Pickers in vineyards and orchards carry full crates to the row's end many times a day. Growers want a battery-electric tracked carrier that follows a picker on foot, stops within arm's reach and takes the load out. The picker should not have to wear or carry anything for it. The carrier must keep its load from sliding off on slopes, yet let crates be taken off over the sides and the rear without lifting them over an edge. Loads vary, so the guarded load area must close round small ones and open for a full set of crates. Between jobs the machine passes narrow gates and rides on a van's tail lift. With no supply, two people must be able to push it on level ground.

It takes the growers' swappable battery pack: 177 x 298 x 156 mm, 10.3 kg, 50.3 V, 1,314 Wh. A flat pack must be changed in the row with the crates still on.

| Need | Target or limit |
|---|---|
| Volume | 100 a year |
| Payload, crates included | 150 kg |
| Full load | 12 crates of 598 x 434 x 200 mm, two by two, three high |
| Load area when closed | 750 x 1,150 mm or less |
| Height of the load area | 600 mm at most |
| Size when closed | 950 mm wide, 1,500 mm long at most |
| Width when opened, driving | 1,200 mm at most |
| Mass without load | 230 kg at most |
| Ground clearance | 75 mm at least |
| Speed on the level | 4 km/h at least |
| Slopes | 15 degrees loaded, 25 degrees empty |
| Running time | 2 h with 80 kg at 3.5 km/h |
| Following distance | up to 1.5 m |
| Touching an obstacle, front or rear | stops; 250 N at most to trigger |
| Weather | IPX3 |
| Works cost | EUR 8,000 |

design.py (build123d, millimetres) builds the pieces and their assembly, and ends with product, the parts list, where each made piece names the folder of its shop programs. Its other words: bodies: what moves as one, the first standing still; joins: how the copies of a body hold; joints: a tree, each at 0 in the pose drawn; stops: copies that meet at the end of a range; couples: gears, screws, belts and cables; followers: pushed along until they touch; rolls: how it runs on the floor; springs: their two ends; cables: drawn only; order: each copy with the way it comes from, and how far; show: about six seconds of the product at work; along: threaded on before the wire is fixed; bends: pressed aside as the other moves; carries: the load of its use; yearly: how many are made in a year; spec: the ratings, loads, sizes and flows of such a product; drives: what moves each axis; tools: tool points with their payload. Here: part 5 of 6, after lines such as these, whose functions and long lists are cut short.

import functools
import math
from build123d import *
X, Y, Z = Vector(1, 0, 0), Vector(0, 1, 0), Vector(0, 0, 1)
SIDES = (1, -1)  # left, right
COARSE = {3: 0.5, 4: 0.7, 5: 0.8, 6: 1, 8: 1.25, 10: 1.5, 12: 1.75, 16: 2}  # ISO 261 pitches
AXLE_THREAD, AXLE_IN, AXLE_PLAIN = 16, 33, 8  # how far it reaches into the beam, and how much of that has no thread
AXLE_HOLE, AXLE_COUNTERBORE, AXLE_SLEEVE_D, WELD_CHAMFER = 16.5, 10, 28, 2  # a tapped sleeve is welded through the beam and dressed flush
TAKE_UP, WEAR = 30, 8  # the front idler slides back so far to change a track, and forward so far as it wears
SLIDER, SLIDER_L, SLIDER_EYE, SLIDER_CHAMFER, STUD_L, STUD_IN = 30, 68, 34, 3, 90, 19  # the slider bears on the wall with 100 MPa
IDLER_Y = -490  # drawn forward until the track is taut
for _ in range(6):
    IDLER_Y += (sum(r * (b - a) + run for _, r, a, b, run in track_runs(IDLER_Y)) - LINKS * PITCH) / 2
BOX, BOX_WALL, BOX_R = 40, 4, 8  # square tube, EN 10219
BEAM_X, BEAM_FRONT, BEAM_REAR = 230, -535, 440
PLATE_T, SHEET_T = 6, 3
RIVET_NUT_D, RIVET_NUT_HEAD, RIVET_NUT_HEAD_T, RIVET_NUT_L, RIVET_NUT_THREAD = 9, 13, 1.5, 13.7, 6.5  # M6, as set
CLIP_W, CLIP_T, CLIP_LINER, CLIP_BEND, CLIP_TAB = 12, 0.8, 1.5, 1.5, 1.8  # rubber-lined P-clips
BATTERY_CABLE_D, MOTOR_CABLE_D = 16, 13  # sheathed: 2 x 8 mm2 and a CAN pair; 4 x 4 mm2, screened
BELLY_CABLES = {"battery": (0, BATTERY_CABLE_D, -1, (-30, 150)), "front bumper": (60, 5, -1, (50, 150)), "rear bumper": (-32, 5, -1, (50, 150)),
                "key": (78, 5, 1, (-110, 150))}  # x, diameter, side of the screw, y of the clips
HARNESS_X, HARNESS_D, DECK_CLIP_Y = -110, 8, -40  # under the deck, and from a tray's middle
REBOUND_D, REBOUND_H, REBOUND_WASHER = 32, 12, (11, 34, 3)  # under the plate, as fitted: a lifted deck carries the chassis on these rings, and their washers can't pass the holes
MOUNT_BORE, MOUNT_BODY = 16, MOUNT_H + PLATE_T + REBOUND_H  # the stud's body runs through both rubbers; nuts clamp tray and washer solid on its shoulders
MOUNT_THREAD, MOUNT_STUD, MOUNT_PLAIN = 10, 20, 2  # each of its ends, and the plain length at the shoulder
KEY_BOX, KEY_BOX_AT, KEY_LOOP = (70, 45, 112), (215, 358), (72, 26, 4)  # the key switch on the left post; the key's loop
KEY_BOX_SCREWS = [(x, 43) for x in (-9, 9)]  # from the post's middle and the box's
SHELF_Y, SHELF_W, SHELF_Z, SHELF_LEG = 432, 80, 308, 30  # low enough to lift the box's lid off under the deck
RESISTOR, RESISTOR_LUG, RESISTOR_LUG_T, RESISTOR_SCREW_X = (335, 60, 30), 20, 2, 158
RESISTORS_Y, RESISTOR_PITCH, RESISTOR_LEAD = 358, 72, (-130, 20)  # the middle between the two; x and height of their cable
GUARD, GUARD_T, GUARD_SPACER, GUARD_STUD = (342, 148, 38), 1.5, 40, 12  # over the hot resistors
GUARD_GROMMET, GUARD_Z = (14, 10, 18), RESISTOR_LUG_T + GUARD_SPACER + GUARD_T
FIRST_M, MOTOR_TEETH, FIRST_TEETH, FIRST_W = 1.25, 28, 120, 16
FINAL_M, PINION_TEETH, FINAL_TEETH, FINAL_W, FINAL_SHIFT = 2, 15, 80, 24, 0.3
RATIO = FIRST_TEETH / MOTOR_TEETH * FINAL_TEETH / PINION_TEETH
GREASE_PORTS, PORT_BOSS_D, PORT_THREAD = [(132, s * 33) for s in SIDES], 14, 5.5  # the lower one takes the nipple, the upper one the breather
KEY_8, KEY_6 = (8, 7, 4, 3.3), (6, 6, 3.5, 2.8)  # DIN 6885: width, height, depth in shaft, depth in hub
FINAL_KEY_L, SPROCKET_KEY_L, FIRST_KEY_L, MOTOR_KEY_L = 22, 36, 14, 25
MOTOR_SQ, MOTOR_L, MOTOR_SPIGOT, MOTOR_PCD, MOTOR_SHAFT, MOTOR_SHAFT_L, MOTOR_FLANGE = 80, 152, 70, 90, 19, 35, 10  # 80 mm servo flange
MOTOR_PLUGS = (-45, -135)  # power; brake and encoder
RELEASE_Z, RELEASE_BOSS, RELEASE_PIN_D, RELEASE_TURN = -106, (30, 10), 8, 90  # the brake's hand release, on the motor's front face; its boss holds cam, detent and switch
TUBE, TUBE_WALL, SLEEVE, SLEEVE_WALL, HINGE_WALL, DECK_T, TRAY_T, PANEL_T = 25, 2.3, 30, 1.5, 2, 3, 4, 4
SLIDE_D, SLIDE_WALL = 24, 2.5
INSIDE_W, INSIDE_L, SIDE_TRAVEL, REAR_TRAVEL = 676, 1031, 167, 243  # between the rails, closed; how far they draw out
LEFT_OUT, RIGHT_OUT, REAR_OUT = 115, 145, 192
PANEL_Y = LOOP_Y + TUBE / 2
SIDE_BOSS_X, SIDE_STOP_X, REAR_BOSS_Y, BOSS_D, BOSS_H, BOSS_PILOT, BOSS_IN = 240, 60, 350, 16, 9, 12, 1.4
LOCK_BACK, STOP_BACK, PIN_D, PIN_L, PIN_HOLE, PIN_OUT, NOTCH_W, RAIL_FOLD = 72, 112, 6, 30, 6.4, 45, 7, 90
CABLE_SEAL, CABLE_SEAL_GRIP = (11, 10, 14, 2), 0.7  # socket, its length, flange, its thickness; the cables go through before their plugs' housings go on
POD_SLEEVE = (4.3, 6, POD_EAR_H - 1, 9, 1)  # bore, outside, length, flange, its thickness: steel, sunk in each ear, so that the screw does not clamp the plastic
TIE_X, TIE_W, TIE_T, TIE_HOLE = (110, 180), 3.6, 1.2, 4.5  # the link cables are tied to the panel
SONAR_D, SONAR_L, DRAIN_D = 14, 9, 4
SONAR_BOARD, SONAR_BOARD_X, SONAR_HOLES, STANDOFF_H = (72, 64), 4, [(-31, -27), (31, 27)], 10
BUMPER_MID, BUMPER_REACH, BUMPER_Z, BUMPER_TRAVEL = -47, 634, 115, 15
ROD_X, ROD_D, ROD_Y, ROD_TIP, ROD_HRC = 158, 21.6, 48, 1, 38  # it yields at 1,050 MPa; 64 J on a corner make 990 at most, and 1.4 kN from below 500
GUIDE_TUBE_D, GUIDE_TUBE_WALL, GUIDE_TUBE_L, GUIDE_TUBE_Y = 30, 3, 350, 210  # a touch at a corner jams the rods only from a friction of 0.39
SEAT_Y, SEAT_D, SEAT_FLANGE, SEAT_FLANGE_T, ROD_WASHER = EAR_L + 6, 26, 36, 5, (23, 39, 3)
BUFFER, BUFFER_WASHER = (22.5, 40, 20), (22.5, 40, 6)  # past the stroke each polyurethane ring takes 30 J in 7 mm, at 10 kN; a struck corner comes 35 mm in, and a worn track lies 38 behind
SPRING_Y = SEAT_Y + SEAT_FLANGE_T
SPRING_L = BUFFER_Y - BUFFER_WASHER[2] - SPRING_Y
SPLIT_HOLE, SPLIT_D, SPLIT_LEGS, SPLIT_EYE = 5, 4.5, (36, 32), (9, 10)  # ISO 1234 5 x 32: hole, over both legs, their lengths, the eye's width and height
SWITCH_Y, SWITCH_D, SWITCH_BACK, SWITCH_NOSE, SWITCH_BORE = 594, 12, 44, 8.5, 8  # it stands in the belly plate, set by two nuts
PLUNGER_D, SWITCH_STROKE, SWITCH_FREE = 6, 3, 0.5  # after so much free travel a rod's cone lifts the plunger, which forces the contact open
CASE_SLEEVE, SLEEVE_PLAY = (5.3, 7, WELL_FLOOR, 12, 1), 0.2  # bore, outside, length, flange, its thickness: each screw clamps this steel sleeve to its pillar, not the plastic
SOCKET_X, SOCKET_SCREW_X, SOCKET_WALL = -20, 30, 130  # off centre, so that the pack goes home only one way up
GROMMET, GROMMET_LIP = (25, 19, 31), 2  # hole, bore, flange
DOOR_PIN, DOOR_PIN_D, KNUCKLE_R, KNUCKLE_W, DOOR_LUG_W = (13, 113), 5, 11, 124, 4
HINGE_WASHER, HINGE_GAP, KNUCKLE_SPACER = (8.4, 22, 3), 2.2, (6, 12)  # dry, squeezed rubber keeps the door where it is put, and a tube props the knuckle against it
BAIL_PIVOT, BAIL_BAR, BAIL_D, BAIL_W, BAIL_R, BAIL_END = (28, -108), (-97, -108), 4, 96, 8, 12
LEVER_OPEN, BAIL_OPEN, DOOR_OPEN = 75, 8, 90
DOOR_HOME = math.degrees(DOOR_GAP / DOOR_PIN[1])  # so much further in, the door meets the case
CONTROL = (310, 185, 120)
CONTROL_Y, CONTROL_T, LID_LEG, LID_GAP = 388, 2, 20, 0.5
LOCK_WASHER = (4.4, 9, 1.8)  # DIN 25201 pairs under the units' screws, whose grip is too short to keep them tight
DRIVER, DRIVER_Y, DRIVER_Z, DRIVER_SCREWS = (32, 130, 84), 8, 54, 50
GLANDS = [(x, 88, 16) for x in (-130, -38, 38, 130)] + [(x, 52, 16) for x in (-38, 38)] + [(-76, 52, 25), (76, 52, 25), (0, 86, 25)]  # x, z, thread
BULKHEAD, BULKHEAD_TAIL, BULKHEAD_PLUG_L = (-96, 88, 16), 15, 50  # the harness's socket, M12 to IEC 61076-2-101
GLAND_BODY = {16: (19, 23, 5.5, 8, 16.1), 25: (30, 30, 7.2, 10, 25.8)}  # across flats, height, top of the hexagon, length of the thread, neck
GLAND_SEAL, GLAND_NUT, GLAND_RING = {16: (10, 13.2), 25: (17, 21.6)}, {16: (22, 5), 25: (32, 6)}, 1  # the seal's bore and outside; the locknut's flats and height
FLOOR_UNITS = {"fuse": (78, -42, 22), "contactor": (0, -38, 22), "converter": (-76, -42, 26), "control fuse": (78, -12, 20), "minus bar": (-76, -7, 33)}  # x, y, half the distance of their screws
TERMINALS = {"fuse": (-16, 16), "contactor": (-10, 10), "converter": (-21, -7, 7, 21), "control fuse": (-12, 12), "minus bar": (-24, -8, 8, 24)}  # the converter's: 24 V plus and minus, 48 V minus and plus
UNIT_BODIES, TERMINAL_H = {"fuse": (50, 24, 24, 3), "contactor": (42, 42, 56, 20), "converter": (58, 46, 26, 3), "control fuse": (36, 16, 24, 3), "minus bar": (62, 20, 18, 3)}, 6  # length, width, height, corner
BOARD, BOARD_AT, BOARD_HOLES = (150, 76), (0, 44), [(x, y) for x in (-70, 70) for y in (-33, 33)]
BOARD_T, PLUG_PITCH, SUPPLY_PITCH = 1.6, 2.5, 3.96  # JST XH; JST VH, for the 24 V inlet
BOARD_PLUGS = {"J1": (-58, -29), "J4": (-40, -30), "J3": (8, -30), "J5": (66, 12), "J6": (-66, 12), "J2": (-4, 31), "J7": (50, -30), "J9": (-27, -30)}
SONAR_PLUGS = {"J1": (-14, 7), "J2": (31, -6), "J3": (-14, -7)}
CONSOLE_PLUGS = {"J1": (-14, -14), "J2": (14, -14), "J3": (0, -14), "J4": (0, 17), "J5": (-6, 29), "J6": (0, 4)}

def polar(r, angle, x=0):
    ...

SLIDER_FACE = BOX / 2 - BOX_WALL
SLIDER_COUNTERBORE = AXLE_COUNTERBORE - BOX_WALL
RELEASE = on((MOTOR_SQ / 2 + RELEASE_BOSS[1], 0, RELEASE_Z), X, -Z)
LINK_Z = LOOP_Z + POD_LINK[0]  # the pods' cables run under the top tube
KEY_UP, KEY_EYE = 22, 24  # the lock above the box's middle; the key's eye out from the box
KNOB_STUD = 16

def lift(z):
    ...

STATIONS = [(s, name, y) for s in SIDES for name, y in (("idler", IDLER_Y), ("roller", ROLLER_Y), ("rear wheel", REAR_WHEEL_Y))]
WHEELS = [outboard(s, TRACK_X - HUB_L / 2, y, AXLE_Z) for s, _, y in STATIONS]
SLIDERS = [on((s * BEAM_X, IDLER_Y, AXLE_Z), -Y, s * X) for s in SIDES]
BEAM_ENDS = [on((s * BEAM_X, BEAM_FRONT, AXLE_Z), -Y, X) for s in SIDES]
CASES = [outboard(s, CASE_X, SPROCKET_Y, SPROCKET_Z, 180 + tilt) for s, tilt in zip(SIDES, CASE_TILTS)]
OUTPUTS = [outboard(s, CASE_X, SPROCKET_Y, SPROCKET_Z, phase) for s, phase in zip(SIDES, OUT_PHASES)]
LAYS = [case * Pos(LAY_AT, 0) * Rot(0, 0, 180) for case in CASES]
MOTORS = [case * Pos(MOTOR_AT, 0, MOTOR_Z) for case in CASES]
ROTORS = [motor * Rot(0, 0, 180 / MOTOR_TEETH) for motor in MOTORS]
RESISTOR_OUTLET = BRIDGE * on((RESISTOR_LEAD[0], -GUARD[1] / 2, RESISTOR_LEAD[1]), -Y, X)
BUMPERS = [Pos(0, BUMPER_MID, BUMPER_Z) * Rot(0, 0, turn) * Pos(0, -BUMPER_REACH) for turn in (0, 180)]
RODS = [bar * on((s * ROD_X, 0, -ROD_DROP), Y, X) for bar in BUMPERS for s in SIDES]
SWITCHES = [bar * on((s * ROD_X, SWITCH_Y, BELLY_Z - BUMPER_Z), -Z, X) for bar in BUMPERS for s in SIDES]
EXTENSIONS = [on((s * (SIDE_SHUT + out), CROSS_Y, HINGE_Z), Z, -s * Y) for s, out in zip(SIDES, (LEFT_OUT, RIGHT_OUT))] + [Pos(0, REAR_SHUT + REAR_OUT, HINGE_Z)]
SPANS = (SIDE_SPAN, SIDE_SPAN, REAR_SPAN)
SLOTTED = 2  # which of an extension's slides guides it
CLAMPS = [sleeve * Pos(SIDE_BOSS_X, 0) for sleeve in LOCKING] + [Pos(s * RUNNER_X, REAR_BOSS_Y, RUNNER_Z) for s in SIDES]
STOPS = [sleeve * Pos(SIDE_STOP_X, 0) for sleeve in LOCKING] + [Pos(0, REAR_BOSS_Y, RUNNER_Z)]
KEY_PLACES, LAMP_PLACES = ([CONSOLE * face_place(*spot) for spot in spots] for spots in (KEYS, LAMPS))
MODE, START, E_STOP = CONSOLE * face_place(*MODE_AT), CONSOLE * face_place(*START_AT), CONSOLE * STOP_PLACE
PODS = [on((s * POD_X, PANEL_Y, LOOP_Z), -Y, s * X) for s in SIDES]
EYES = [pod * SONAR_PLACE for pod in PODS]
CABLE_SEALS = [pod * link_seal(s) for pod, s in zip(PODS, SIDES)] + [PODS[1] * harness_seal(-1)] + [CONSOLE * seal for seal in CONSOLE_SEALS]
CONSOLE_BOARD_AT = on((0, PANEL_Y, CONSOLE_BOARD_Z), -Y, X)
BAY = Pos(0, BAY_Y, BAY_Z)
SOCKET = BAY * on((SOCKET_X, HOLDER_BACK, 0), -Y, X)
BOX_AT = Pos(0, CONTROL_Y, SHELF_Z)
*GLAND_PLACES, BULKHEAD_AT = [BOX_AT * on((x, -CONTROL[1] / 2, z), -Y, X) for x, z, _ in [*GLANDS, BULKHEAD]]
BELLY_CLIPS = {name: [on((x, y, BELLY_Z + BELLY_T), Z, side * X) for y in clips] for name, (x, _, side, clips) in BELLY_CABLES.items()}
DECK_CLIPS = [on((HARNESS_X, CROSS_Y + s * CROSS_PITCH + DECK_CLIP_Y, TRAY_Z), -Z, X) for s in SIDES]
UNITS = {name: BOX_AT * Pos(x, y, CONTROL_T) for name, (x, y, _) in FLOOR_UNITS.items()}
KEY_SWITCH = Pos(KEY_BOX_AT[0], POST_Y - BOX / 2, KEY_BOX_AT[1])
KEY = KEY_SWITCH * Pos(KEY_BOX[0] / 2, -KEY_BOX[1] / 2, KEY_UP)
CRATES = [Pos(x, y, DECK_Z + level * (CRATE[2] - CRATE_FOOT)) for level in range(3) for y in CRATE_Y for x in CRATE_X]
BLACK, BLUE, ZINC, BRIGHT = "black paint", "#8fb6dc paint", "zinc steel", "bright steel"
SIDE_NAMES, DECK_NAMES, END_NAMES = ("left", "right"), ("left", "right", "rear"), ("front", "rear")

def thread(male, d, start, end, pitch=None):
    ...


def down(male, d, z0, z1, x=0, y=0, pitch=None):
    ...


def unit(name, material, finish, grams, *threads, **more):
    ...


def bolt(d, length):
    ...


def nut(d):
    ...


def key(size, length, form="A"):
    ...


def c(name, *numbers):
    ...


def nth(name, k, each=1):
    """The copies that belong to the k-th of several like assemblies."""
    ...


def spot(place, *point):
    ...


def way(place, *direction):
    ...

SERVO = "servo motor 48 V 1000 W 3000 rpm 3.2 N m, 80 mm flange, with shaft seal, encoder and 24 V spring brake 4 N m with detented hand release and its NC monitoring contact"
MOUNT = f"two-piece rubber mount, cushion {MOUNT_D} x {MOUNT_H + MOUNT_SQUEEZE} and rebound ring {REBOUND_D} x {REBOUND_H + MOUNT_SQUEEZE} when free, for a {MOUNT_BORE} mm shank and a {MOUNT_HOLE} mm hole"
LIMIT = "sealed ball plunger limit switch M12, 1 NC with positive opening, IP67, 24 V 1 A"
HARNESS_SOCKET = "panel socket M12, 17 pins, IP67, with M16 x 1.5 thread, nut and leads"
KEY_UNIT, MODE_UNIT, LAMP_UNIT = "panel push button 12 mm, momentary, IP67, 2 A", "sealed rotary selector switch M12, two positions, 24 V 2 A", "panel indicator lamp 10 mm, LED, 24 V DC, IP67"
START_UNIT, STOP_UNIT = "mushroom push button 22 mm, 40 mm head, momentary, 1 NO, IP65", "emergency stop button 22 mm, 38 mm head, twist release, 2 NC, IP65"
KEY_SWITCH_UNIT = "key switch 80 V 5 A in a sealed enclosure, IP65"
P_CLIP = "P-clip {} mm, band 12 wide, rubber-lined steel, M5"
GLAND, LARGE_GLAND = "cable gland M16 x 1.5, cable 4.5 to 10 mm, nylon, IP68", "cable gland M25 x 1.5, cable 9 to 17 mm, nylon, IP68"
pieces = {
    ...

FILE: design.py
    "Shaft seal": unit("rotary shaft seal 30 x 47 x 7, type A, nbr", "rubber", "black rubber", 16),
    "Hub seal": unit("rotary shaft seal 30 x 47 x 7, type AS with dust lip, nbr", "rubber", "black rubber", 16),
    "Grease nipple": unit("straight cone-head lubricating nipple M6 x 1, zinc plated", "zinc steel", ZINC, 3.1, down(True, 6, 0, -PORT_THREAD)),
    "Breather": unit("gearbox breather plug M6 with relief valve", "brass, nickel-plated", "nickel", 6, down(True, 6, 0, -PORT_THREAD)),
    "Brake resistor": unit("brake resistor 10 ohm 500 W in an aluminium case, IP65, with thermal cut-out 200 C", "aluminium", "aluminium", 1000),
    "Guard spacer": unit(f"hexagon spacer M5 x {GUARD_SPACER}, male-female, stainless", "stainless steel 304", "stainless steel", 17, down(True, 5, 0, -GUARD_STUD), down(False, 5, GUARD_SPACER, GUARD_SPACER - GUARD_STUD)),
    "Guard grommet": unit("silicone grommet for a {0} mm hole, {0} x {1}, 1.5 mm panel".format(*GUARD_GROMMET), "silicone", "black rubber", 0.9, flexible=True),
    "Final gear key": key(KEY_8, FINAL_KEY_L, "B"), "Sprocket key": key(KEY_8, SPROCKET_KEY_L), "First gear key": key(KEY_6, FIRST_KEY_L), "Motor key": key(KEY_6, MOTOR_KEY_L),
    "Belly bolt": bolt(6, 20), "Ear bolt": bolt(6, 12), "Box bolt": bolt(6, 16), "Pinion bolt": bolt(6, 16), "Cradle bolt": bolt(6, 12), "Splice bolt": bolt(6, 35),
    "Stop bolt": bolt(8, 16), "Rod bolt": bolt(8, 16), "Bridge bolt": bolt(8, 20), "Case bolt": bolt(8, 20), "Sprocket bolt": bolt(10, 25), "Guide bolt": bolt(10, 20),
    "Clip nut": nut(5), "Resistor nut": nut(5), "Box nut": nut(6), "Splice nut": nut(6), "Bridge nut": nut(8), "Mount nut": nut(10),
    "Belly nut": unit("blind rivet nut M6 with flat head, steel, as set in a 4 mm wall", "zinc steel", ZINC, 5, down(False, 6, RIVET_NUT_THREAD - RIVET_NUT_L, -RIVET_NUT_L)),
    **{name: unit(P_CLIP.format(d), "zinc steel", ZINC, grams) for name, d, grams in (("Small cable clip", 5, 3.6), ("Harness clip", HARNESS_D, 4.5), ("Large cable clip", BATTERY_CABLE_D, 6.9))},
    **{name: unit(P_CLIP.format(d), "rubber", "black rubber", grams, flexible=True) for name, d, grams in (("Small clip liner", 5, 0.7), ("Harness clip liner", HARNESS_D, 1), ("Large clip liner", BATTERY_CABLE_D, 1.7))},
    "Stop washer": unit("plain washer {} x {} x {}, ISO 7089 size 22".format(*ROD_WASHER), "stainless steel 304", "stainless steel", 18),
    "Unit lock washer": unit("wedge lock washer pair M4, DIN 25201, {} x {} x {}, zinc flake coated".format(*LOCK_WASHER), "hardened steel", ZINC, 0.6),
    "Case screw sleeve": unit("flanged compression limiter M5, {} x {} x {}, flange {} x {}, zinc-plated steel".format(*CASE_SLEEVE), "zinc steel", "black zinc steel", 1),
    "Pod screw sleeve": unit("flanged compression limiter M4, {} x {} x {}, flange {} x {}, zinc-plated steel".format(*POD_SLEEVE), "zinc steel", "black zinc steel", 1.1),
    "Bumper buffer": unit("polyurethane buffer ring {} x {} x {}, 90 Shore A".format(*BUFFER), "rubber, polyurethane, 90 shore a", "black rubber", 21),
    "Hinge washer": unit("flat rubber washer {} x {} x {}, 50 Shore A".format(*HINGE_WASHER), "rubber EPDM", "black rubber", 1.3),
    "Door pad": unit("firm EPDM sponge cord 30 mm, cut to 45", "foam", "black rubber", 7),
    **{name: {"bought": size} for name, size in {
        "Tension stud": f"ROD M12x{STUD_L}", "Tension nut": "ISO4032 M12", "Tension lock nut": "ISO4035 M12", "Case dowel": "ISO2338 6x16",
        "Case screw": "ISO4762 M6x30", "Motor screw": "ISO4762 M6x20", "Lower shell screw": "ISO7380 M6x12", "Switch nut": "ISO4035 M12x1", "Battery case screw": "ISO7380 M5x10", "Socket screw": "ISO7380 M5x12", "Clip screw": "ISO7380 M5x12",
        "Lid nut": "CLINCH M4", "Lid screw": "ISO7380 M4x8", "Unit screw": "ISO7380 M4x12", "Standoff": f"STANDOFF M3x{STANDOFF_H}", "Board screw": "ISO7045 M3x6", "Shell screw": "TAPPING 4.2x13",
        "Guard screw": "ISO7380 M5x10", "Band screw": "ISO7380 M5x20", "Pod screw": "ISO7380 M4x12", "Key switch screw": "ISO4762 M5x50", "Door pin clip": "DIN6799 4"}.items()},
    "Servo motor": unit(SERVO, "aluminium", BLACK, 2900),
    "Servo rotor": unit(SERVO, "steel", BRIGHT, 950, down(False, 6, MOTOR_SHAFT_L, MOTOR_SHAFT_L - 16)),
    "Brake lever": unit(SERVO, "steel", ZINC, 40),
    "Bumper band": unit("rubber edge trim 16 x 11 for 10 mm plate, cut to length", "rubber EPDM", "#38383c rubber", 110),
    "Rod bush": unit("plain sleeve bush 22 x 25 x 20, plastic", "filled pa6 with solid lubricant", "dark grey plastic", 3),
    "Bumper switch": unit(LIMIT, "brass, nickel-plated", "nickel", 40, down(True, SWITCH_D, SWITCH_NOSE, -SWITCH_BACK, pitch=1)),
    "Switch plunger": unit(LIMIT, "stainless steel", "stainless steel", 3),
    "Battery": unit("swappable lithium-ion battery pack 50.3 V 26.1 Ah 1314 Wh with protection board, thermistor and CAN", "pc", "grey plastic", 10300),
    "Bay grommet": unit("rubber grommet for a {0} mm hole, {0} x {1}, 3 mm panel".format(*GROMMET), "rubber", "black rubber", 3, flexible=True),
    "Battery socket": unit("polarised floating blind-mate battery connector 80 V 100 A with CAN contacts, IP65 when mated", "pbt", "black plastic", 180, *[down(False, 5, 0, 12, s * SOCKET_SCREW_X) for s in SIDES]),
    "Servo driver": unit("servo driver 48 V 30 A, 90 A peak, CAN, with supply current limit, brake chopper, brake output and safe torque off", "aluminium", BLACK, 550, *[down(False, 4, 0, 10, s * DRIVER_SCREWS) for s in SIDES]),
    **{name: unit(sold, material, finish, grams, *[down(False, 4, 0, 9, s * FLOOR_UNITS[which][2]) for s in SIDES]) for name, which, sold, material, finish, grams in (
        ("Main fuse", "fuse", "fuse holder with 60 A 80 V bolt-down fuse", "pa6", "black plastic", 70),
        ("Control fuse", "control fuse", "fuse holder with 3 A 80 V blade fuse", "pa6", "black plastic", 20),
        ("Contactor", "contactor", "sealed DC contactor 100 A, coil 24 V 4 W, with precharge resistor", "pbt", "black plastic", 220),
        ("Converter", "converter", "DC-DC converter 48 V to 24 V 3 A, potted, fused", "aluminium", "aluminium", 150),
        ("Minus bar", "minus bar", "bus bar 100 A with four M5 studs, on an insulating base", "pa6", "black plastic", 70))},
    "Key switch": unit(KEY_SWITCH_UNIT, "pc", "black plastic", 160, *[thread(False, 5, (BEAM_X - KEY_BOX_AT[0] + x, 0, z), (BEAM_X - KEY_BOX_AT[0] + x, -12, z)) for x, z in KEY_BOX_SCREWS]),
    "Key": unit(KEY_SWITCH_UNIT, "brass, nickel-plated", "nickel", 9),
    "Cable gland": unit(GLAND, "pa6", "black plastic", 3.3, down(True, 16, GLAND_RING, GLAND_RING - GLAND_BODY[16][3], pitch=1.5)),
    "Gland seal": unit(GLAND, "rubber", "black rubber", 1), "Gland dome": unit(GLAND, "pa6", "black plastic", 2.1),
    "Gland nut": unit(GLAND, "pa6", "black plastic", 1.3, down(False, 16, -CONTROL_T, -CONTROL_T - GLAND_NUT[16][1], pitch=1.5)),
    "Large gland": unit(LARGE_GLAND, "pa6", "black plastic", 9.9, down(True, 25, GLAND_RING, GLAND_RING - GLAND_BODY[25][3], pitch=1.5)),
    "Large gland seal": unit(LARGE_GLAND, "rubber", "black rubber", 3.2), "Large gland dome": unit(LARGE_GLAND, "pa6", "black plastic", 6.2),
    "Large gland nut": unit(LARGE_GLAND, "pa6", "black plastic", 2.8, down(False, 25, -CONTROL_T, -CONTROL_T - GLAND_NUT[25][1], pitch=1.5)),
    "Harness socket": unit(HARNESS_SOCKET, "brass, nickel-plated", "nickel", 22, down(True, BULKHEAD[2], 0, -BULKHEAD_TAIL, pitch=1.5), down(False, 12, 4, -5, pitch=1)),
    "Harness socket nut": unit(HARNESS_SOCKET, "brass, nickel-plated", "nickel", 3, down(False, BULKHEAD[2], -CONTROL_T, -CONTROL_T - 3, pitch=1.5)),
    "Harness plug": unit("moulded cable plug M12, 17 pins, IP67", "pa6", "black plastic", 20, down(True, 12, 4, -4, pitch=1)),
    "Cable tie": unit("cable tie 100 x 3.6, weatherproof", "pa6", "black plastic", 0.4, flexible=True),
    "Rubber mount": unit(MOUNT, "rubber, 55 shore a", "black rubber", 60),
    "Rebound ring": unit(MOUNT, "rubber, 55 shore a", "black rubber", 8),
    "Rebound washer": unit("extra large plain washer ISO 7094 M10, {} x {} x {}, zinc plated".format(*REBOUND_WASHER), "zinc steel", ZINC, 19),
    "Clamp knob": unit("lobed clamping screw, 40 mm head, M8 x 16, with nylon tip", "pa6, glass-filled", "black plastic", 30, down(True, 8, 0, -KNOB_STUD)),
    "Rail stop pin": unit(f"slotted spring pin ISO 8752 {PIN_D} x {PIN_L}, heavy duty", "spring steel", ZINC, 4),
    "Rod pin": unit(f"opened split pin ISO1234 {SPLIT_HOLE} x {SPLIT_LEGS[1]}, in {ROD_D} mm pin, zinc-plated steel", "mild steel", ZINC, 5.4, set=True),  # its legs are bent apart once it is in
    "Rail lock pin": unit("detent pin 6 x 35 with button head, stainless, with 250 mm of 3 mm cord", "stainless steel 304", "stainless steel", 13),
    "Drive button": unit(KEY_UNIT, "pa6", "black plastic", 6, down(True, 12, 0, -20, pitch=0.75)),
    "Drive button cap": unit(KEY_UNIT, "pa6", "white plastic", 1),
    "Mode switch": unit(MODE_UNIT, "pa6", "black plastic", 14, down(True, 12, 0, -20, pitch=0.75)),
    "Mode lever": unit(MODE_UNIT, "pa6", "black plastic", 2),
    "Button nut": unit("panel nut M12 x 0.75", "brass, nickel-plated", "nickel", 2, down(False, 12, 0, 3, pitch=0.75)),

    "Lamp": unit(LAMP_UNIT, "pa6", "black plastic", 5, down(True, 10, 0, -18, pitch=0.75)),
    "Yellow lens": unit(LAMP_UNIT, "pc", "#d9d24a plastic", 1), "Green lens": unit(LAMP_UNIT, "pc", "#3ec48f plastic", 1),
    "Lamp nut": unit("panel nut M10 x 0.75", "brass, nickel-plated", "nickel", 1, down(False, 10, 0, 2.5, pitch=0.75)),
    "Start button": unit(START_UNIT, "pa6", "black plastic", 30, down(True, 22, 0, -30, pitch=1.5)),
    "Start button cap": unit(START_UNIT, "pa6", "#25b07c plastic", 9),
    "Emergency stop": unit(STOP_UNIT, "pa6", "black plastic", 42, down(True, 22, 0, -34, pitch=1.5)),
    "Emergency stop head": unit(STOP_UNIT, "pa6", "#d5141e plastic", 14),
    "Fixing ring": unit("panel fixing ring M22 x 1.5", "pa6", "grey plastic", 4, down(False, 22, 0, 6, pitch=1.5)),
    "Transducer": unit("sealed ultrasonic transducer 40 kHz, 14 mm", "aluminium", BLACK, 3),
    "Transducer cup": unit("silicone decoupling cup 17 x 11, bore 14", "silicone", "black rubber", 1.3),
    "Cable seal": unit("push-in rubber cable seal, 8 mm cable in an 11 mm hole", "rubber EPDM", "black rubber", 0.8),
    "Crate": unit("stacking harvest crate 598 x 434 x 200", "PP", "#4fb548 plastic", 1700, prop=True),
}
pieces["Latch bail"]["flexible"] = True  # hard-drawn wire, sprung into its ears
pieces["Axle"]["threads"] = [down(True, AXLE_THREAD, -AXLE_PLAIN, -AXLE_IN)]
pieces["Mount stud"]["threads"] = [down(True, MOUNT_THREAD, -MOUNT_PLAIN, -MOUNT_STUD), down(True, MOUNT_THREAD, MOUNT_BODY + MOUNT_PLAIN, MOUNT_BODY + MOUNT_STUD)]
pieces["Axle sleeve"]["threads"] = [down(False, AXLE_THREAD, BOX - AXLE_COUNTERBORE, 0)]
pieces["Tension slider"]["threads"] = [thread(False, AXLE_THREAD, (SLIDER_FACE - SLIDER_COUNTERBORE, 0, 0), (SLIDER_FACE - SLIDER, 0, 0)), down(False, 12, SLIDER_EYE, SLIDER_EYE - STUD_IN - 3)]

bodies, joints, joins, couples, followers, stops, springs, drives = {"frame": c("Track beam", 1, 2)}, [], [], [], [], [], [], []


def joint(name, kind, parent, members, place, axis, **more):
    bodies[name] = members
    joints.append({"name": name, "type": kind, "on": parent, "moves": name, "at": spot(place), "axis": list(axis), **more})


def join(how, first, *others):
    """Joins one copy to each of the others, or two lists pair by pair."""
    for group in others:
        joins.extend([a, b, how] for a, b in zip(first * len(group) if len(first) == 1 else first, group))


def stop(name, at, a, b):
    stops.append({"joint": name, "at": at, "between": [a, b]})


# Drives: 3.2 N m x 22.9 x 0.92 is 67 N m at the sprocket; 3,000 rpm gives 131 rpm, or 4.7 km/h. The peak torque is there up to 2 km/h.
POSTS = c("Switch post") + c("Post")
NUT_TURNS = math.ceil(TAKE_UP / COARSE[12]) * 360
NUT_OFF = math.ceil((BEAM_FRONT - PLATE_T - IDLER_Y + SLIDER_EYE - STUD_IN + STUD_L) / COARSE[12] + 0.5) * 360
for k, (s, side) in enumerate(zip(SIDES, SIDE_NAMES)):
    def own(*names):
        return [copy for name in names for copy in nth(name, k)]
    track, lay, rotor, take_up, nuts = (f"{side} {what}" for what in ("track", "layshaft", "rotor", "take-up", "tension nut"))
    joint(track, "hinge", "frame", own("Sprocket", "Output shaft", "Final gear", "Final gear key", "Gear spacer", "Seal sleeve", "Sprocket key", "Sprocket washer", "Sprocket bolt") + nth("Output bearing inner", k, 2), OUTPUTS[k], X)
    joint(lay, "hinge", "frame", own("Layshaft", "First gear", "First gear key", "Support ring") + nth("Layshaft bearing inner", k, 2), LAYS[k], X)
    joint(rotor, "hinge", "frame", own("Servo rotor", "Motor key", "Motor pinion", "Pinion washer", "Pinion bolt"), ROTORS[k], X)
    couples += [{"follows": lay, "drive": track, "ratio": -FINAL_TEETH / PINION_TEETH, "between": own("Layshaft", "Final gear")},
                {"follows": rotor, "drive": lay, "ratio": -FIRST_TEETH / MOTOR_TEETH, "between": own("Motor pinion", "First gear")}]
    drives.append({"joint": track, "by": own("Servo motor", "Servo rotor"), "rated": 67, "peak": 190, "speed": round(3000 * 6 / RATIO), "brake": True})
    joint(f"{side} brake release", "hinge", "frame", own("Brake lever"), MOTORS[k] * RELEASE, way(MOTORS[k] * RELEASE), range=[0, RELEASE_TURN], holds_by=own("Brake lever", "Servo motor"))
    for at in (0, RELEASE_TURN):
        stop(f"{side} brake release", at, *own("Brake lever", "Servo motor"))
    first = 3 * k
    joint(take_up, "slide", "frame", own("Tension slider", "Tension stud", "Idler collar") + [copy for name in ("Axle", "Wheel spacer") for copy in nth(name, first)] + nth("Wheel bearing inner", first, 2),
          SLIDERS[k], Y, range=[-WEAR, TAKE_UP], after={nuts: NUT_TURNS}, holds_by=own("Tension nut", "Beam end plate"))
    joint(nuts, "screw", take_up, own("Tension nut", "Tension lock nut"), BEAM_ENDS[k], -Y, pitch=COARSE[12], range=[0, NUT_OFF], comes_out=True)  # both nuts as one, and the axle is slackened first
    for at in (-WEAR, TAKE_UP):
        stop(take_up, at, *nth("Axle", first), *own("Track beam"))
    join("glue", own("Tension stud"), own("Tension slider"))  # high-strength thread lock
    for n in range(first, first + 3):
        wheel = f"{side} {STATIONS[n][1]}"
        joint(wheel, "hinge", take_up if n == first else "frame", nth("Wheel hub", n) + nth("Wheel disc", n, 2) + nth("Wheel bearing outer", n, 2) + nth("Hub seal", n) + nth("Hub cap", n), WHEELS[n], X)
        couples.append({"follows": wheel, "drive": track, "between": [nth("Wheel disc", n, 2)[k], *own("Sprocket")], "belt": f"Track-{k + 1}"})
        join("weld", nth("Wheel hub", n), nth("Wheel disc", n, 2))  # MIG fillets
        join("press", nth("Wheel hub", n), nth("Wheel bearing outer", n, 2), nth("Hub seal", n), nth("Hub cap", n))
    join("weld", own("Track beam"), own("Brace", "Drive plate", "Beam doubler"), [POSTS[k]], nth("Axle sleeve", k, 2), nth("Guide spacer", k, 4), c("End cross member", 1, 2), c("Middle cross member", 1, 2))
    join("weld", [POSTS[k]], own("Brace", "Mount plate"))
    join("weld", own("Drive plate"), c("Mount plate", k + 3), nth("Mount gusset", k, 2), c("Box shelf"))
    join("weld", c("Mount plate", k + 3), nth("Mount gusset", k, 2))
    join("weld", nth("Guide plate", k, 2), nth("Guide rod", k, 2))
    join("press", own("Track beam"), own("Beam plug"))
    join("press", own("Gear case"), own("Shaft seal"), nth("Case dowel", k, 2))
    join("press", own("Output shaft"), nth("Output bearing inner", k, 2))
    join("press", own("Layshaft"), nth("Layshaft bearing inner", k, 2))
    join("press", own("Gear cover", "Gear case"), nth("Output bearing outer", k, 2))  # a push fit (H7): its own balls keep each ring in place
join("weld", c("Battery cradle"), c("End cross member"), c("Middle cross member"))
join("press", c("Middle cross member", 1, 1) + c("Track beam", 1, 2) + c("End cross member", 2, 2), nth("Belly nut", 0, 6))  # they are set with a rivet tool
join("weld", c("Battery holder"), c("Holder foot", 1, 2, 3, 4), c("Long pillar", 1, 2, 3, 4), c("Short pillar", 1, 2, 3, 4))
join("press", c("Battery door"), c("Door pad", 1, 2) + c("Hinge washer", 1, 2))
join("tie", c("Front panel"), c("Cable tie", 1, 2, 3, 4))

for k, end in enumerate(END_NAMES):
    name = f"{end} bumper"
    joint(name, "slide", "frame", [copy for piece in ("Bumper plate", "Bumper spine", "Bumper band", "Upper bumper shell", "Lower bumper shell") for copy in nth(piece, k)]
          + [copy for piece in ("Rod socket", "Ear post", "Band boss", "Band screw", "Bumper rod", "Rod bolt", "Ear bolt", "Lower shell screw", "Spring seat", "Stop washer", "Rod pin") for copy in nth(piece, k, 2)],
          RODS[2 * k] * lift(GUIDE_TUBE_Y), way(BUMPERS[k], 0, 1, 0), range=[0, BUMPER_TRAVEL])
    stop(name, 0, f"Stop washer-{2 * k + 1}", f"Guide tube-{2 * k + 1}")
    stop(name, BUMPER_TRAVEL, f"Spring seat-{2 * k + 1}", f"Spring washer-{4 * k + 1}")
    join("weld", nth("Bumper plate", k), nth("Bumper spine", k), nth("Rod socket", k, 2), nth("Ear post", k, 2), nth("Band boss", k, 2))
    join("glue", nth("Bumper rod", k, 2), nth("Spring seat", k, 2))  # retaining compound, which bears only the spring
    for member in ("End cross member", "Middle cross member"):
        join("weld", nth(member, k), nth("Guide tube", k, 2))
    join("glue", nth("Bumper band", k), nth("Bumper plate", k))
    for n in (2 * k, 2 * k + 1):
        join("press", nth("Guide tube", n), nth("Rod bush", n, 2))
        plunger = f"{end} switch {n % 2 + 1}"
        joint(plunger, "slide", "frame", nth("Switch plunger", n), SWITCHES[n], way(SWITCHES[n]), range=[-SWITCH_STROKE - 0.5, 0])
        followers.append({"joint": plunger, "between": nth("Switch plunger", n) + nth("Bumper rod", n), "toward": 1})
        springs.append({"copy": f"Bumper spring-{n + 1}", "from": [name, spot(RODS[n], 0, 0, SPRING_Y)], "to": ["frame", spot(RODS[n], 0, 0, SPRING_Y + SPRING_L)]})

STRIPS, HINGE_SLEEVES = c("Side strip", 1, 2) + c("Rear strip"), c("Side hinge sleeve", 1, 2) + c("Rear hinge sleeve")
SLIDE_TUBES = [c("Side slide", 2 * k + 1) + nth("Short side slide", k) + nth("Slotted side slide", k) + c("Side slide", 2 * k + 2) for k in (0, 1)] + [c("Rear slide", 1, 2) + c("Slotted rear slide")]
RAIL_HALVES = [nth("Side rail half", 0, 2), nth("Side rail half", 1, 2), c("Rear rail half", 1, 2)]
STUDS = [nth("Rope stud", 0, 4), nth("Rope stud", 1, 4), []]
FLOATING = [(1, 2, 3), (4, 5, 6), (7, 8)]
SLIDE_PLUGS, SLIDE_BUSHES = ([c(f"Floating {part}", *numbers)[:SLOTTED] + nth(f"Slide {part}", k) + c(f"Floating {part}", *numbers)[SLOTTED:] for k, numbers in enumerate(FLOATING)] for part in ("plug", "bush"))
HINGE_BUSHES = [nth("Sleeve bush", k, 2) for k in range(3)]
SLEEVES = c("Cross sleeve") + c("Locking sleeve", 1, 2) + c("Cross sleeve", 2)
RUNNERS = c("Outer runner", 1, 2) + c("Middle runner")
GRAB_LOOPS = c("Left grab loop") + c("Right grab loop")
KNOBS = [["left knob"], ["right knob"], ["rear knob 1", "rear knob 2"]]
KNOB_LOOSE, KNOB_OFF = 360, math.ceil((BOSS_H + (SLEEVE - SLIDE_D) / 2) / COARSE[8]) * 360
for n, name in enumerate(sum(KNOBS, [])):
    joint(name, "screw", "frame", nth("Clamp knob", n), CLAMPS[n], -Z, pitch=COARSE[8], range=[0, KNOB_OFF], comes_out=True)
for k, (side, e, out, travel) in enumerate(zip(DECK_NAMES, EXTENSIONS, (LEFT_OUT, RIGHT_OUT, REAR_OUT), (SIDE_TRAVEL, SIDE_TRAVEL, REAR_TRAVEL))):
    slide, rail, pins = f"{side} extension", f"{side} rail", [f"{side} rail pin {n}" for n in (1, 2)]
    joint(slide, "slide", "frame", [STRIPS[k], HINGE_SLEEVES[k], *SLIDE_TUBES[k], *STUDS[k], *SLIDE_PLUGS[k], *HINGE_BUSHES[k]], STOPS[k], way(e, 0, 1, 0), range=[-out, travel - out],
          after=dict.fromkeys(KNOBS[k], KNOB_LOOSE), holds_by=[f"Clamp knob-{k + 1}", SLIDE_TUBES[k][SLOTTED * (k < 2)]])
    joint(rail, "hinge", slide, RAIL_HALVES[k] + nth("Rail splice", k) + nth("Splice bolt", k, 2) + nth("Splice nut", k, 2) + nth("Rail stop pin", k, 2), e, way(e, -1, 0, 0), range=[0, RAIL_FOLD],
          after=dict.fromkeys(pins, PIN_OUT), holds_by=[f"Rail lock pin-{2 * k + 1}", RAIL_HALVES[k][0]])
    for pin, copy, s in zip(pins, nth("Rail lock pin", k, 2), SIDES):
        joint(pin, "slide", slide, [copy], e * Pos(s * (SPANS[k] - LOCK_BACK), 0), Z, range=[0, PIN_OUT], comes_out=True)
    stop(slide, -out, STRIPS[k], SLIDE_BUSHES[k][SLOTTED])
    stop(slide, travel - out, SLIDE_TUBES[k][SLOTTED], f"Stop bolt-{k + 1}")
    for at in (0, RAIL_FOLD):
        stop(rail, at, f"Rail stop pin-{2 * k + 1}", HINGE_SLEEVES[k])
    join("weld", [STRIPS[k]], [HINGE_SLEEVES[k]], [tube for tube in SLIDE_TUBES[k] if not tube.startswith("Short")])
    join("weld", [HINGE_SLEEVES[k]], SLIDE_TUBES[k])
    join("weld", SLIDE_TUBES[k], STUDS[k])
    join("press", SLIDE_TUBES[k], SLIDE_PLUGS[k])
    for n, (sleeve, bush) in enumerate(zip((SLEEVES[::-1], SLEEVES, RUNNERS)[k], SLIDE_BUSHES[k])):
        join("press" if n == SLOTTED else "glue", [sleeve], [bush])
    join("press", [HINGE_SLEEVES[k]], HINGE_BUSHES[k])
    join("press", RAIL_HALVES[k], nth("Rail stop pin", k, 2))
join("weld", c("Front tray"), SLEEVES[:2], RUNNERS)
join("weld", c("Rear tray"), SLEEVES[2:], RUNNERS)
join("weld", c("Screw boss", *range(1, 8)), SLEEVES[1:3] + RUNNERS[:2] + SLEEVES[1:3] + RUNNERS[2:])
join("weld", c("Front panel"), RUNNERS[:2], c("Front loop"), GRAB_LOOPS)
join("weld", c("Front loop"), GRAB_LOOPS)
join("press", c("Front loop"), c("Loop plug", 1, 2))
join("press", c("Middle runner"), c("Runner plug"))
join("press", c("Front panel"), c("Standoff", *range(5, 11)))
join("press", c("Control box"), c("Standoff", 1, 2, 3, 4), c("Lid nut", 1, 2, 3, 4))
join("glue", c("Control lid"), c("Lid gasket"))
join("press", c("Drive button", 1, 2, 3, 4) + c("Lamp", 1, 2), c("Drive button cap", 1, 2, 3, 4) + c("Yellow lens") + c("Green lens"))  # caps and lenses are held inside their bought units
POD_SHELLS = c("Left pod") + c("Right pod")
join("glue", POD_SHELLS + c("Console"), c("Pod gasket", 1, 2) + c("Console gasket"))
join("press", POD_SHELLS + c("Right pod") + c("Console", 1, 1), nth("Cable seal", 0, 5))
join("press", POD_SHELLS + c("Transducer", 1, 2), c("Transducer cup", 1, 2, 1, 2))

joint("bail", "hinge", "frame", c("Latch bail"), BAY * Pos(0, *BAIL_PIVOT), X, range=[0, BAIL_OPEN], after={"latch": LEVER_OPEN}, holds_by=["Latch lever-1", "Battery door-1"])
stop("bail", BAIL_OPEN, "Latch bail-1", "Lower battery case-1")
joint("latch", "hinge", "bail", c("Latch lever"), BAY * Pos(0, *BAIL_BAR), X, range=[0, LEVER_OPEN], after={"door": -DOOR_HOME}, holds_by=["Latch lever-1", "Battery door-1"])
joint("door", "hinge", "frame", c("Battery door") + c("Door pad", 1, 2) + c("Knuckle spacer") + c("Hinge washer", 1, 2), BAY * Pos(0, *DOOR_PIN), -X, range=[-DOOR_HOME, DOOR_OPEN], after={"latch": LEVER_OPEN, "bail": BAIL_OPEN}, holds_by=["Hinge washer-1", "Upper battery case-1"])
joint("battery", "slide", "frame", c("Battery"), BAY, -Y, range=[0, 310], after={"latch": LEVER_OPEN, "bail": BAIL_OPEN, "door": DOOR_OPEN}, comes_out=True)
for k in range(4):
    joint(f"stack {k + 1}", "slide", "frame", c("Crate", k + 1, k + 5, k + 9), CRATES[k], Z, range=[0, 460], loose=True)
join("rests", c("Crate", *range(5, 13)), c("Crate", *range(1, 9)))

# Supply rails
#   48 V (50.3 V pack, 58.8 V when full, 60 A at most): battery socket -> battery cable, 2 x 8 mm2 with its CAN pair -> 60 A fuse -> contactor -> both servo drivers, 6 mm2.
#     The pack's minus ends on the minus bar, and both drivers and the converter return to it. Each driver takes 28 A at most from the pack.
#     From 59 V the right driver's chopper feeds both brake resistors in parallel, 5 ohm and 700 W, against 550 W down a slope of 15 degrees at the motors' full speed: 275 W in each, which stand 125 K over the air.
#   24 V, 3 A (1.4 A drawn): 60 A fuse -> 3 A control fuse -> key switch -> converter (36 to 72 V in) -> controller board J1, which feeds the contactor's coil, the drivers' logic and brakes, the keys and the lamps.
#   5 V, 0.3 A: the regulator on the controller board -> harness -> both sonar boards; each board makes its own 3.3 V.
# Each motor: its driver -> power cable, 4 x 4 mm2, 70 A for 3 s; its brake and encoder: its driver's brake output and encoder input -> feedback cable.
#   Each brake has a hand release that needs no supply: with both levers turned across, the machine can be pushed or towed. Each lever opens an NC contact, on two cores of the feedback cable.
# RUN feeds the contactor's coil and the drivers' safe-torque-off and brake supply, through the contacts of three relays in series on the controller board; no software can hold it on.
#   Stop button: one NC contact feeds relays K1 and K2 from 24 V, the other returns K3 to ground; a short between the two channels stops the machine, and the processor checks that they agree.
#   The resistors' two cut-outs and the two levers' contacts, in series -> board J9, feed K3's coil: a hot resistor sets the brakes, and the machine won't drive while a lever is left across.
#   Bumper switches: the two of each bar in series -> board J3 -> the coil of K1 (front) or K2 (rear). Only the held key that drives away from a pressed bumper bridges it.
#   A bumper's stroke stops the loaded machine from 0.18 m/s, and its buffers from 0.6 m/s. It slows from an echo at 1.2 m, creeps within 0.5 m, and reverses only while the key is held.
#   The controller holds it to 4 km/h, and to 0.4 m/s in reverse and wherever the motors hold it back downhill.
#   The drivers stop when the CAN heartbeat does.
# Harness, 16 cores: controller J2 -> socket and plug on the box -> right sonar board J1, J3 -> link cable -> console board J1. That board has plugs for stop button, keys, lamps and, by 4 cores, the left pod.
#   The keys' lines (J4) and their 24 V (J6) have plugs of their own, and a key reads as pressed only from 6 mA.
#   Leads that would do harm if swapped have plugs of another series or pin count.
# Transducers: sonar boards -> CAN pair in the harness; the bus has 120 ohm on the controller board and on the console board.
# Following: by the echo of the worker's legs, out to 2 m; the worker wears no tag. The controller picks the worker out by these rules
#   A CAN frame starts both pods' clocks; they ping in turn, 25 ms apart, and both listen, so that the crossed echo pairs their ranges to places on the ground.
#   Each board reads its echo at two gains, so that neither a post nor a near worker clips it: a post's echo is short and steady, and that of clothes long and fluttering.
#   The start button locks on the one fluttering echo within 1 m before the console; with none or two, it refuses. From then on only an echo within 0.3 m of the expected place counts as the worker.
#   The motors' encoders give the machine's own travel. It drives only after an echo that moves over the ground; one that stands, as a post does, is an obstacle and never draws it.
#   If the worker's echo is gone for 0.25 s, or a second person comes within 0.5 m of the worker, it stops, lights the yellow lamp, and waits for the start button.
# Heat: at 1,000 W each driver loses about 40 W through the box's walls, which then stand 35 K over the air; in the rated two hours' run, 14 K.
cables = []


def cable(d, *points, finish="black rubber"):
    """Points are (x, y, z), or ((x, y, z), direction) where the cable must run that way."""
    spots = [Vector(p[0] if len(p) == 2 else p) for p in points]
    ways = [Vector(p[1]) if len(p) == 2 else (spots[k] - spots[k - 1]).normalized() + (spots[k + 1] - spots[k]).normalized() for k, p in enumerate(points)]
    cables.append({"d": d, "finish": finish, "through": [["frame", [round(v, 2) for v in at], [round(v, 3) for v in to.normalized()]] for at, to in zip(spots, ways)]})


def through(place, start, end):
    """Straight along a place's z axis."""
    return [(spot(place, 0, 0, z), way(place, 0, 0, math.copysign(1, end - start))) for z in (start, end)]


def through_gland(n):
    return through(GLAND_PLACES[n], GLAND_BODY[GLANDS[n][2]][1] + 2, -10)


def in_box(x, y, z):
    return spot(BOX_AT, x, y, z)


def core(n, x=0, z=0, sense=1):
    """Where a core leaves the sheath behind a gland, so far from the cable's middle."""
    return spot(GLAND_PLACES[n], x, z, -10), sense * Y


def through_clip(place, d, direction):
    return [(spot(place * lift(CLIP_T + CLIP_LINER + d / 2) * Pos(0, along * Vector(way(place, 0, 1, 0)).dot(direction)), 0, 0, 0), direction) for along in (-CLIP_W / 2, CLIP_W / 2)]


def quarter_turn(start, first, then, r):
    return [(Vector(start) + first * r * math.sin(a) + then * r * (1 - math.cos(a)), first * math.cos(a) + then * math.sin(a)) for a in (math.pi / 4, math.pi / 2)]


def along_belly(name, gland, r=56):
    """Through both of its clips, under the motors, and up into the control box."""
    clips, entry = [point for place in BELLY_CLIPS[name] for point in through_clip(place, BELLY_CABLES[name][1], Y)], through_gland(gland)
    top = Vector(entry[0][0]) - (Y + Z) * r
    return [*clips, *quarter_turn(clips[-1][0], Y, Z, r), (top, Z), *quarter_turn(top, Z, Y, r), entry[1]]


def terminal(name, n, sense):
    return spot(UNITS[name], TERMINALS[name][n], 0, UNIT_BODIES[name][2] + TERMINAL_H), sense * Z


def driver_plug(k, y):
    return (SIDES[k] * (CONTROL[0] / 2 - CONTROL_T - DRIVER[0]), CONTROL_Y + DRIVER_Y + y, SHELF_Z + DRIVER_Z + 14), SIDES[k] * X


def board_plug(name, sense=-1, pin=0, pitch=PLUG_PITCH):
    """So many pins aside from the plug's middle."""
    x, y = BOARD_PLUGS[name]
    return spot(BOX_AT, BOARD_AT[0] + x + pin * pitch, BOARD_AT[1] + y, STANDOFF_H + BOARD_T), sense * Z


def sonar_plug(k, name, direction):
    x, y = SONAR_PLUGS[name]
    return spot(PODS[k], SONAR_BOARD_X + x, y, STANDOFF_H - PANEL_T + BOARD_T), direction


def console_plug(name, pin=0, angle=0):
    (x, y), (u, v) = CONSOLE_PLUGS[name], polar(pin * PLUG_PITCH, angle)
    return spot(CONSOLE_BOARD_AT, x + u, y + v, STANDOFF_H - PANEL_T + BOARD_T), Y


def motor_plug(k, n):
    return spot(MOTORS[k], -MOTOR_SQ / 2 - 22, 0, MOTOR_PLUGS[n]), way(MOTORS[k], -1, 0, 0)


RED, GREY, BLUE_LEAD = "red plastic", "grey plastic", "blue plastic"
RESISTOR_GLAND, KEY_GLAND, BATTERY_GLAND = 0, 3, 8
OUT_PLUS, OUT_MINUS, IN_MINUS, IN_PLUS = range(4)  # the converter's terminals
BUNDLE_D = 4.5  # a cable's cores, without their sheath
cable(BATTERY_CABLE_D, *through(SOCKET, -8, -50), (-19, -162, 275), *along_belly("battery", BATTERY_GLAND))
POWER_WAYS, FEEDBACK_WAYS = [[((94, 213, 328), (-3, 2, 4))], [(-112, 191, 257), (-83, 221, 340)]], [(30, 196, 318), (-31, 217, 304)]
for k, s in enumerate(SIDES):
    cable(MOTOR_CABLE_D, motor_plug(k, 0), *POWER_WAYS[k], *through_gland(7 - k))
    cable(9, core(7 - k), in_box(s * 89, -47, 61), driver_plug(k, -40))
    cable(6, motor_plug(k, 1), FEEDBACK_WAYS[k], *through_gland(5 - k), in_box(s * 65, -11, 58), driver_plug(k, 24))
    cable(3, board_plug(f"J{5 + k}", 1), driver_plug(k, 42), finish=GREY)
cable(6, core(BATTERY_GLAND, 3.5, -2), in_box(49, -45, 62), terminal("fuse", 0, -1), finish=RED)
cable(6, terminal("fuse", 1, 1), in_box(46, -27, 96), terminal("contactor", 1, -1), finish=RED)
cable(6, terminal("contactor", 0, 1), in_box(32, -23, 97), driver_plug(0, -10), finish=RED)
cable(6, terminal("contactor", 0, 1), in_box(-36, -28, 94), driver_plug(1, -10), finish=RED)
cable(6, core(BATTERY_GLAND, -3.5, -2), in_box(-28, -35, 65), terminal("minus bar", 3, -1))
cable(6, terminal("minus bar", 2, 1), in_box(2, 0, 64), driver_plug(0, 6))
cable(6, terminal("minus bar", 1, 1), in_box(-94, 3, 55), driver_plug(1, 6))
cable(2.5, terminal("minus bar", 0, 1), in_box(-84, -25, 48), terminal("converter", IN_MINUS, -1))
cable(2.5, terminal("fuse", 1, 1), in_box(92, -27, 45), terminal("control fuse", 1, -1), finish=RED)
cable(2.5, terminal("control fuse", 0, 1), in_box(82, -40, 62), core(KEY_GLAND, 1.25, sense=-1), finish=RED)
cable(2.5, core(KEY_GLAND, -1.25), in_box(58, -65, 77), in_box(-19, -50, 59), terminal("converter", IN_PLUS, -1), finish=RED)
cable(2.5, terminal("converter", OUT_PLUS, 1), in_box(-72, -2, 37), board_plug("J1", pin=-0.5, pitch=SUPPLY_PITCH), finish=RED)
cable(2.5, terminal("converter", OUT_MINUS, 1), in_box(-67, -2, 41), board_plug("J1", pin=0.5, pitch=SUPPLY_PITCH))
cable(3, core(BATTERY_GLAND, 0, 4), in_box(28, -24, 52), board_plug("J7"), finish=GREY)  # the pack's CAN pair
cable(3, (spot(UNITS["contactor"], 0, 21, 40), Y), board_plug("J4"), finish=GREY)
for k, (s, turn) in enumerate(zip(SIDES, (in_box(20, -13, 50), in_box(-12, -15, 57)))):
    near, far = (Vector(spot(SWITCHES[2 * k + n], 0, 0, -SWITCH_BACK)) for n in (0, 1))
    cable(5, (near, Z), (near + (-s * 25, 0, 25), -s * X), (far + (s * 25, 0, 25), -s * X), (far, -Z))
    name = f"{END_NAMES[k]} bumper"
    x = BELLY_CABLES[name][0]
    cable(5, (near, Z), (near + (-s * 24, -16, 27), -s * X - Y / 3), ((x + s * 26, near.Y - 18, 168), -s * X - Z / 2), ((x, near.Y + 10, 152), Y - Z / 3), *along_belly(name, 2 - k), turn, board_plug("J3", pin=s))
cable(9, *through(RESISTOR_OUTLET, (RESISTOR_PITCH + RESISTOR[1] - GUARD[1]) / 2 - 2, 6), (-128, 226, 282), (-130, 235, 374), *through_gland(RESISTOR_GLAND))
cable(9, *through(RESISTOR_OUTLET, (RESISTOR[1] - RESISTOR_PITCH - GUARD[1]) / 2 - 3, (RESISTOR_PITCH - RESISTOR[1] - GUARD[1]) / 2 + 3))  # on to the second resistor
cable(BUNDLE_D, core(RESISTOR_GLAND, 0, 1.5), in_box(-103, -44, 82), in_box(-103, -22, 73), driver_plug(1, -21))
cable(2, core(RESISTOR_GLAND, -1, -2.5), in_box(-98, -40, 71), in_box(-45, 14, 34), board_plug("J9", pin=-0.5), finish=GREY)  # through the cut-outs,
cable(2, core(RESISTOR_GLAND, 1.5, -2.5), in_box(-110, -66, 76), in_box(-62, -66, 68), core(4, -3, 3, -1), finish=GREY)  # the right lever's contact
cable(2, core(4, 3, -3), in_box(0, -68, 44), core(5, -3, -3, -1), finish=GREY)  # and the left one's
cable(2, core(5, -4, 0), in_box(34, -50, 40), in_box(24, -10, 26), in_box(-14, -2, 28), board_plug("J9", pin=0.5), finish=GREY)
cable(5, (spot(KEY_SWITCH, -KEY_BOX[0] / 2, -KEY_BOX[1] / 2, 40), -X), ((154, -345, 368), -Z + Y / 2), ((158, -200, 180), Y), *along_belly("key", KEY_GLAND))
length, width, cord = KEY_LOOP  # the cord on the key
cable(cord, *[(spot(KEY, KEY_EYE + x, 0, z), to) for x, z, to in ((0, -8, Z), (0, 6, Z), (width / 2, 6 + width / 2, X), (width, 6, -Z), (width, 6 + width - length, -Z), (width / 2, 6 + width / 2 - length, -X), (0, 6 + width - length, Z), (0, -8, Z))])
cable(6, board_plug("J2", 1), in_box(-40, 23, 57), (spot(BULKHEAD_AT, 0, 0, -BULKHEAD_TAIL), -Y), finish=GREY)
cable(HARNESS_D, (spot(BULKHEAD_AT, 0, 0, BULKHEAD_PLUG_L), -Y), *[point for place in DECK_CLIPS for point in through_clip(place, HARNESS_D, -Y)], (-170, -440, 444), (-235, -510, 450),
      (-243, -602, 468), (-268, -619, 486), *through(CABLE_SEALS[2], -CABLE_SEAL[1], CABLE_SEAL[3]))
cable(BUNDLE_D, through(CABLE_SEALS[2], 0, CABLE_SEAL[3])[1], (-274, -602, 555), sonar_plug(1, "J1", Y * 1.3 + Z), finish=GREY)

for k, s in enumerate(SIDES):
    link, inlet = through(CABLE_SEALS[k], -CABLE_SEAL[1], CABLE_SEAL[3]), through(CABLE_SEALS[3 + k], -CABLE_SEAL[1], CABLE_SEAL[3])
    cable(BUNDLE_D, sonar_plug(k, ("J1", "J3")[k], Z - Y * 1.3), (s * 273, -605, 615), link[0], finish=GREY)
    cable(HARNESS_D, *link, *[((s * x, PANEL_Y - HARNESS_D / 2, LINK_Z), -s * X) for x in TIE_X[::-1]], (s * 68, -600, 622), (s * 34, -605, 625), (s * 19, -616, 638), *inlet)
    cable(BUNDLE_D, inlet[1], (s * 15, -622, 738), console_plug(("J2", "J1")[k]), finish=GREY)
    cable(2, through(EYES[k], 0, -SONAR_L)[1], sonar_plug(k, "J2", Y), finish=GREY)
for pin in range(4):  # both ends of the stop button's two contacts
    cable(2, (spot(E_STOP, 0, 11, 3 * pin - 36), Z), console_plug("J3", pin - 1.5, 90), finish=(RED, GREY)[pin % 2])
SWITCHED = [*[(place, 26) for place in KEY_PLACES + [MODE]], (START, 36)]
LEADS = [(place, side, deep, name, k - 2.5) for k, (place, deep) in enumerate(SWITCHED) for side, name in zip(SIDES, ("J4", "J6"))]
LEADS += [(place, side, 24, "J5", 3 * k - 1.5 + side / 2) for k, place in enumerate(LAMP_PLACES) for side in SIDES]
for place, side, deep, name, pin in LEADS:  # signal and return, each on a pin of its own
    tail = Vector(spot(place, 2 * side, 0, -deep))
    cable(2, (tail, way(place, 0, 0, -1)), *[tuple(tail + (0, 7, -11)), ((tail.X, PANEL_Y - 22, 846), -Z)] * (tail.Z > 880), console_plug(name, pin), finish=GREY if side > 0 else BLUE_LEAD)


def put(names, direction=None, travel=60, **more):
    return {"put": names, **({"from": list(direction), "travel": travel} if direction is not None else {}), **more}


def group(name, *steps):
    return {"group": name, "steps": list(steps)}


def clipped(clips, liners, first, side):
    """Cable clips on that side of their sheet, with their screws and nuts."""
    numbers = range(first, first + len(clips))
    return [*[put(list(clip), side, 30) for clip in zip(clips, liners)], put(c("Clip screw", *numbers), side, 30), put(c("Clip nut", *numbers), -side, 20)]


order = [put(c("Track beam")), put(c("End cross member", 1, 2) + c("Middle cross member", 1, 2), -X), put(c("Track beam", 2), -X),
         *[put(nth("Axle sleeve", k, 2) + nth("Guide spacer", k, 4) + nth("Beam doubler", k), s * X) for k, s in enumerate(SIDES)],
         put(c("Guide tube", 1, 2), -Y, 340), put(c("Guide tube", 3, 4), Y, 340),
         put(POSTS + c("Drive plate", 1, 2), Z), put(c("Brace", 1, 2), Y + Z),
         put(c("Box shelf"), Z, 80), put(c("Mount plate", 1, 2, 3, 4), Z), put(c("Mount gusset", 1, 2, 3, 4), -Z), put(c("Battery cradle"), Z), put(nth("Belly nut", 0, 6), Z, 20),
         group("belly", put(c("Belly plate")), *clipped(c("Large cable clip", 1, 2) + nth("Small cable clip", 0, 6), c("Large clip liner", 1, 2) + nth("Small clip liner", 0, 6), 1, Z)),
         put(["@belly"], path=[[0, 0, 20], [0, 650, 0]]), put(nth("Belly bolt", 0, 6), Z),
         put(nth("Rubber mount", 0, 4), Z), put(nth("Mount stud", 0, 4), Z, 80), put(nth("Rebound ring", 0, 4), -Z, 40), put(nth("Rebound washer", 0, 4), -Z, 30), put(c("Mount nut", 1, 3, 5, 7), -Z)]
for k, s, side in reversed(list(zip((0, 1), SIDES, SIDE_NAMES))):  # the lower, right reducer goes in first
    out, one = s * X, lambda name: nth(name, k)
    def bearing(where, n):
        return c(f"{where} bearing inner", n) + c(f"{where} bearing outer", n)
    order += [put(one("Tension slider"), -Y, 90), put(one("Beam plug"), Y)]
    for n, collar in enumerate(one("Idler collar") + nth("Axle collar", k, 2), 3 * k):
        wheel = f"{side} {STATIONS[n][1]}"
        order += [group(wheel, put(nth("Wheel hub", n)), put(c("Wheel disc", 2 * n + 1), -out, 70), put(c("Wheel disc", 2 * n + 2), out, 70), put(bearing("Wheel", 2 * n + 1), -out, 30), put(nth("Hub seal", n), -out, 20),
                        put(nth("Wheel spacer", n), out, 100), put(bearing("Wheel", 2 * n + 2), out, 40), put([collar], -out, 20), put(nth("Axle", n), out, 160)),
                  put([f"@{wheel}"], out, 60), put(nth("Hub cap", n), out)]
    order += [put(one("Tension stud"), -Y), put(one("Beam end plate"), -Y), put(one("Tension nut"), -Y), put(one("Tension lock nut"), -Y, 50)]
    order += [group(f"{side} reducer", put(one("Gear case")), put(one("Shaft seal"), out), put(nth("Case dowel", k, 2), -out),
                    group(f"{side} gears", put(one("Output shaft")), put(one("Final gear key"), way(OUTPUTS[k], 1, 0, 0), 20), put(one("Final gear"), out, 150), put(one("Gear spacer"), out, 130),
                          put(bearing("Output", 2 * k + 2), out, 100), put(bearing("Output", 2 * k + 1), -out, 30),
                          group(f"{side} layshaft", put(one("Layshaft")), put(one("First gear key"), way(LAYS[k], 1, 0, 0), 20), put(one("First gear"), -out), put(one("Support ring"), -out),
                                put(bearing("Layshaft", 2 * k + 1), -out), put(bearing("Layshaft", 2 * k + 2), out)),
                          put([f"@{side} layshaft"], way(CASES[k], 1, 0, 0), 90)),
                    put([f"@{side} gears"], -out, 170),  # both shafts go in together, in mesh and packed with grease
                    put(one("Case gasket"), -out), put(one("Gear cover"), -out), put(nth("Case screw", k, 9), -out),
                    group(f"{side} motor", put(one("Servo motor") + one("Servo rotor") + one("Brake lever")), put(one("Motor key"), way(ROTORS[k], 1, 0, 0), 50), put(one("Motor pinion"), out), put(one("Pinion washer"), out), put(one("Pinion bolt"), out)),
                    put([f"@{side} motor"], -out), put(nth("Motor screw", k, 4), -out, 170), put(one("Grease nipple") + one("Breather"), -out, 20), put(one("Seal sleeve"), out, 80)),
              {"put": [f"@{side} reducer"], "path": [list(-100 * out), [0, -150, 0], [0, 0, 400]]}, put(nth("Case bolt", k, 4), out), put(one("Sprocket key"), way(OUTPUTS[k], 1, 0, 0), 30),
              put(one("Sprocket"), out, 80), put(one("Sprocket washer"), out), put(one("Sprocket bolt"), out), put(one("Track"), in_place="wound")]
    for n in (2 * k, 2 * k + 1):
        order += [group(f"guide {n + 1}", put(nth("Guide plate", n)), put(nth("Guide rod", n), -Z)), {"put": [f"@guide {n + 1}"], "path": [[0, 0, 14], list(100 * out)]},
                  put(nth("Guide bolt", n, 2), out, 80)]
order += [group("resistors", put(c("Resistor bridge")), put(c("Brake resistor", 1, 2), Z), put(nth("Guard spacer", 0, 4), Z), put(nth("Resistor nut", 0, 4), -Z),  # they lie on heat paste
                group("guard", put(c("Resistor guard")), put(c("Guard grommet"), -Y, 10)), put(["@guard"], Z), put(nth("Guard screw", 0, 4), Z)), put(["@resistors"], Y, 260),
          put(c("Bridge bolt", 1, 2), X, 25), put(c("Bridge bolt", 3, 4), -X, 25), put(c("Bridge nut", 1, 2), -X, 20), put(c("Bridge nut", 3, 4), X, 20)]
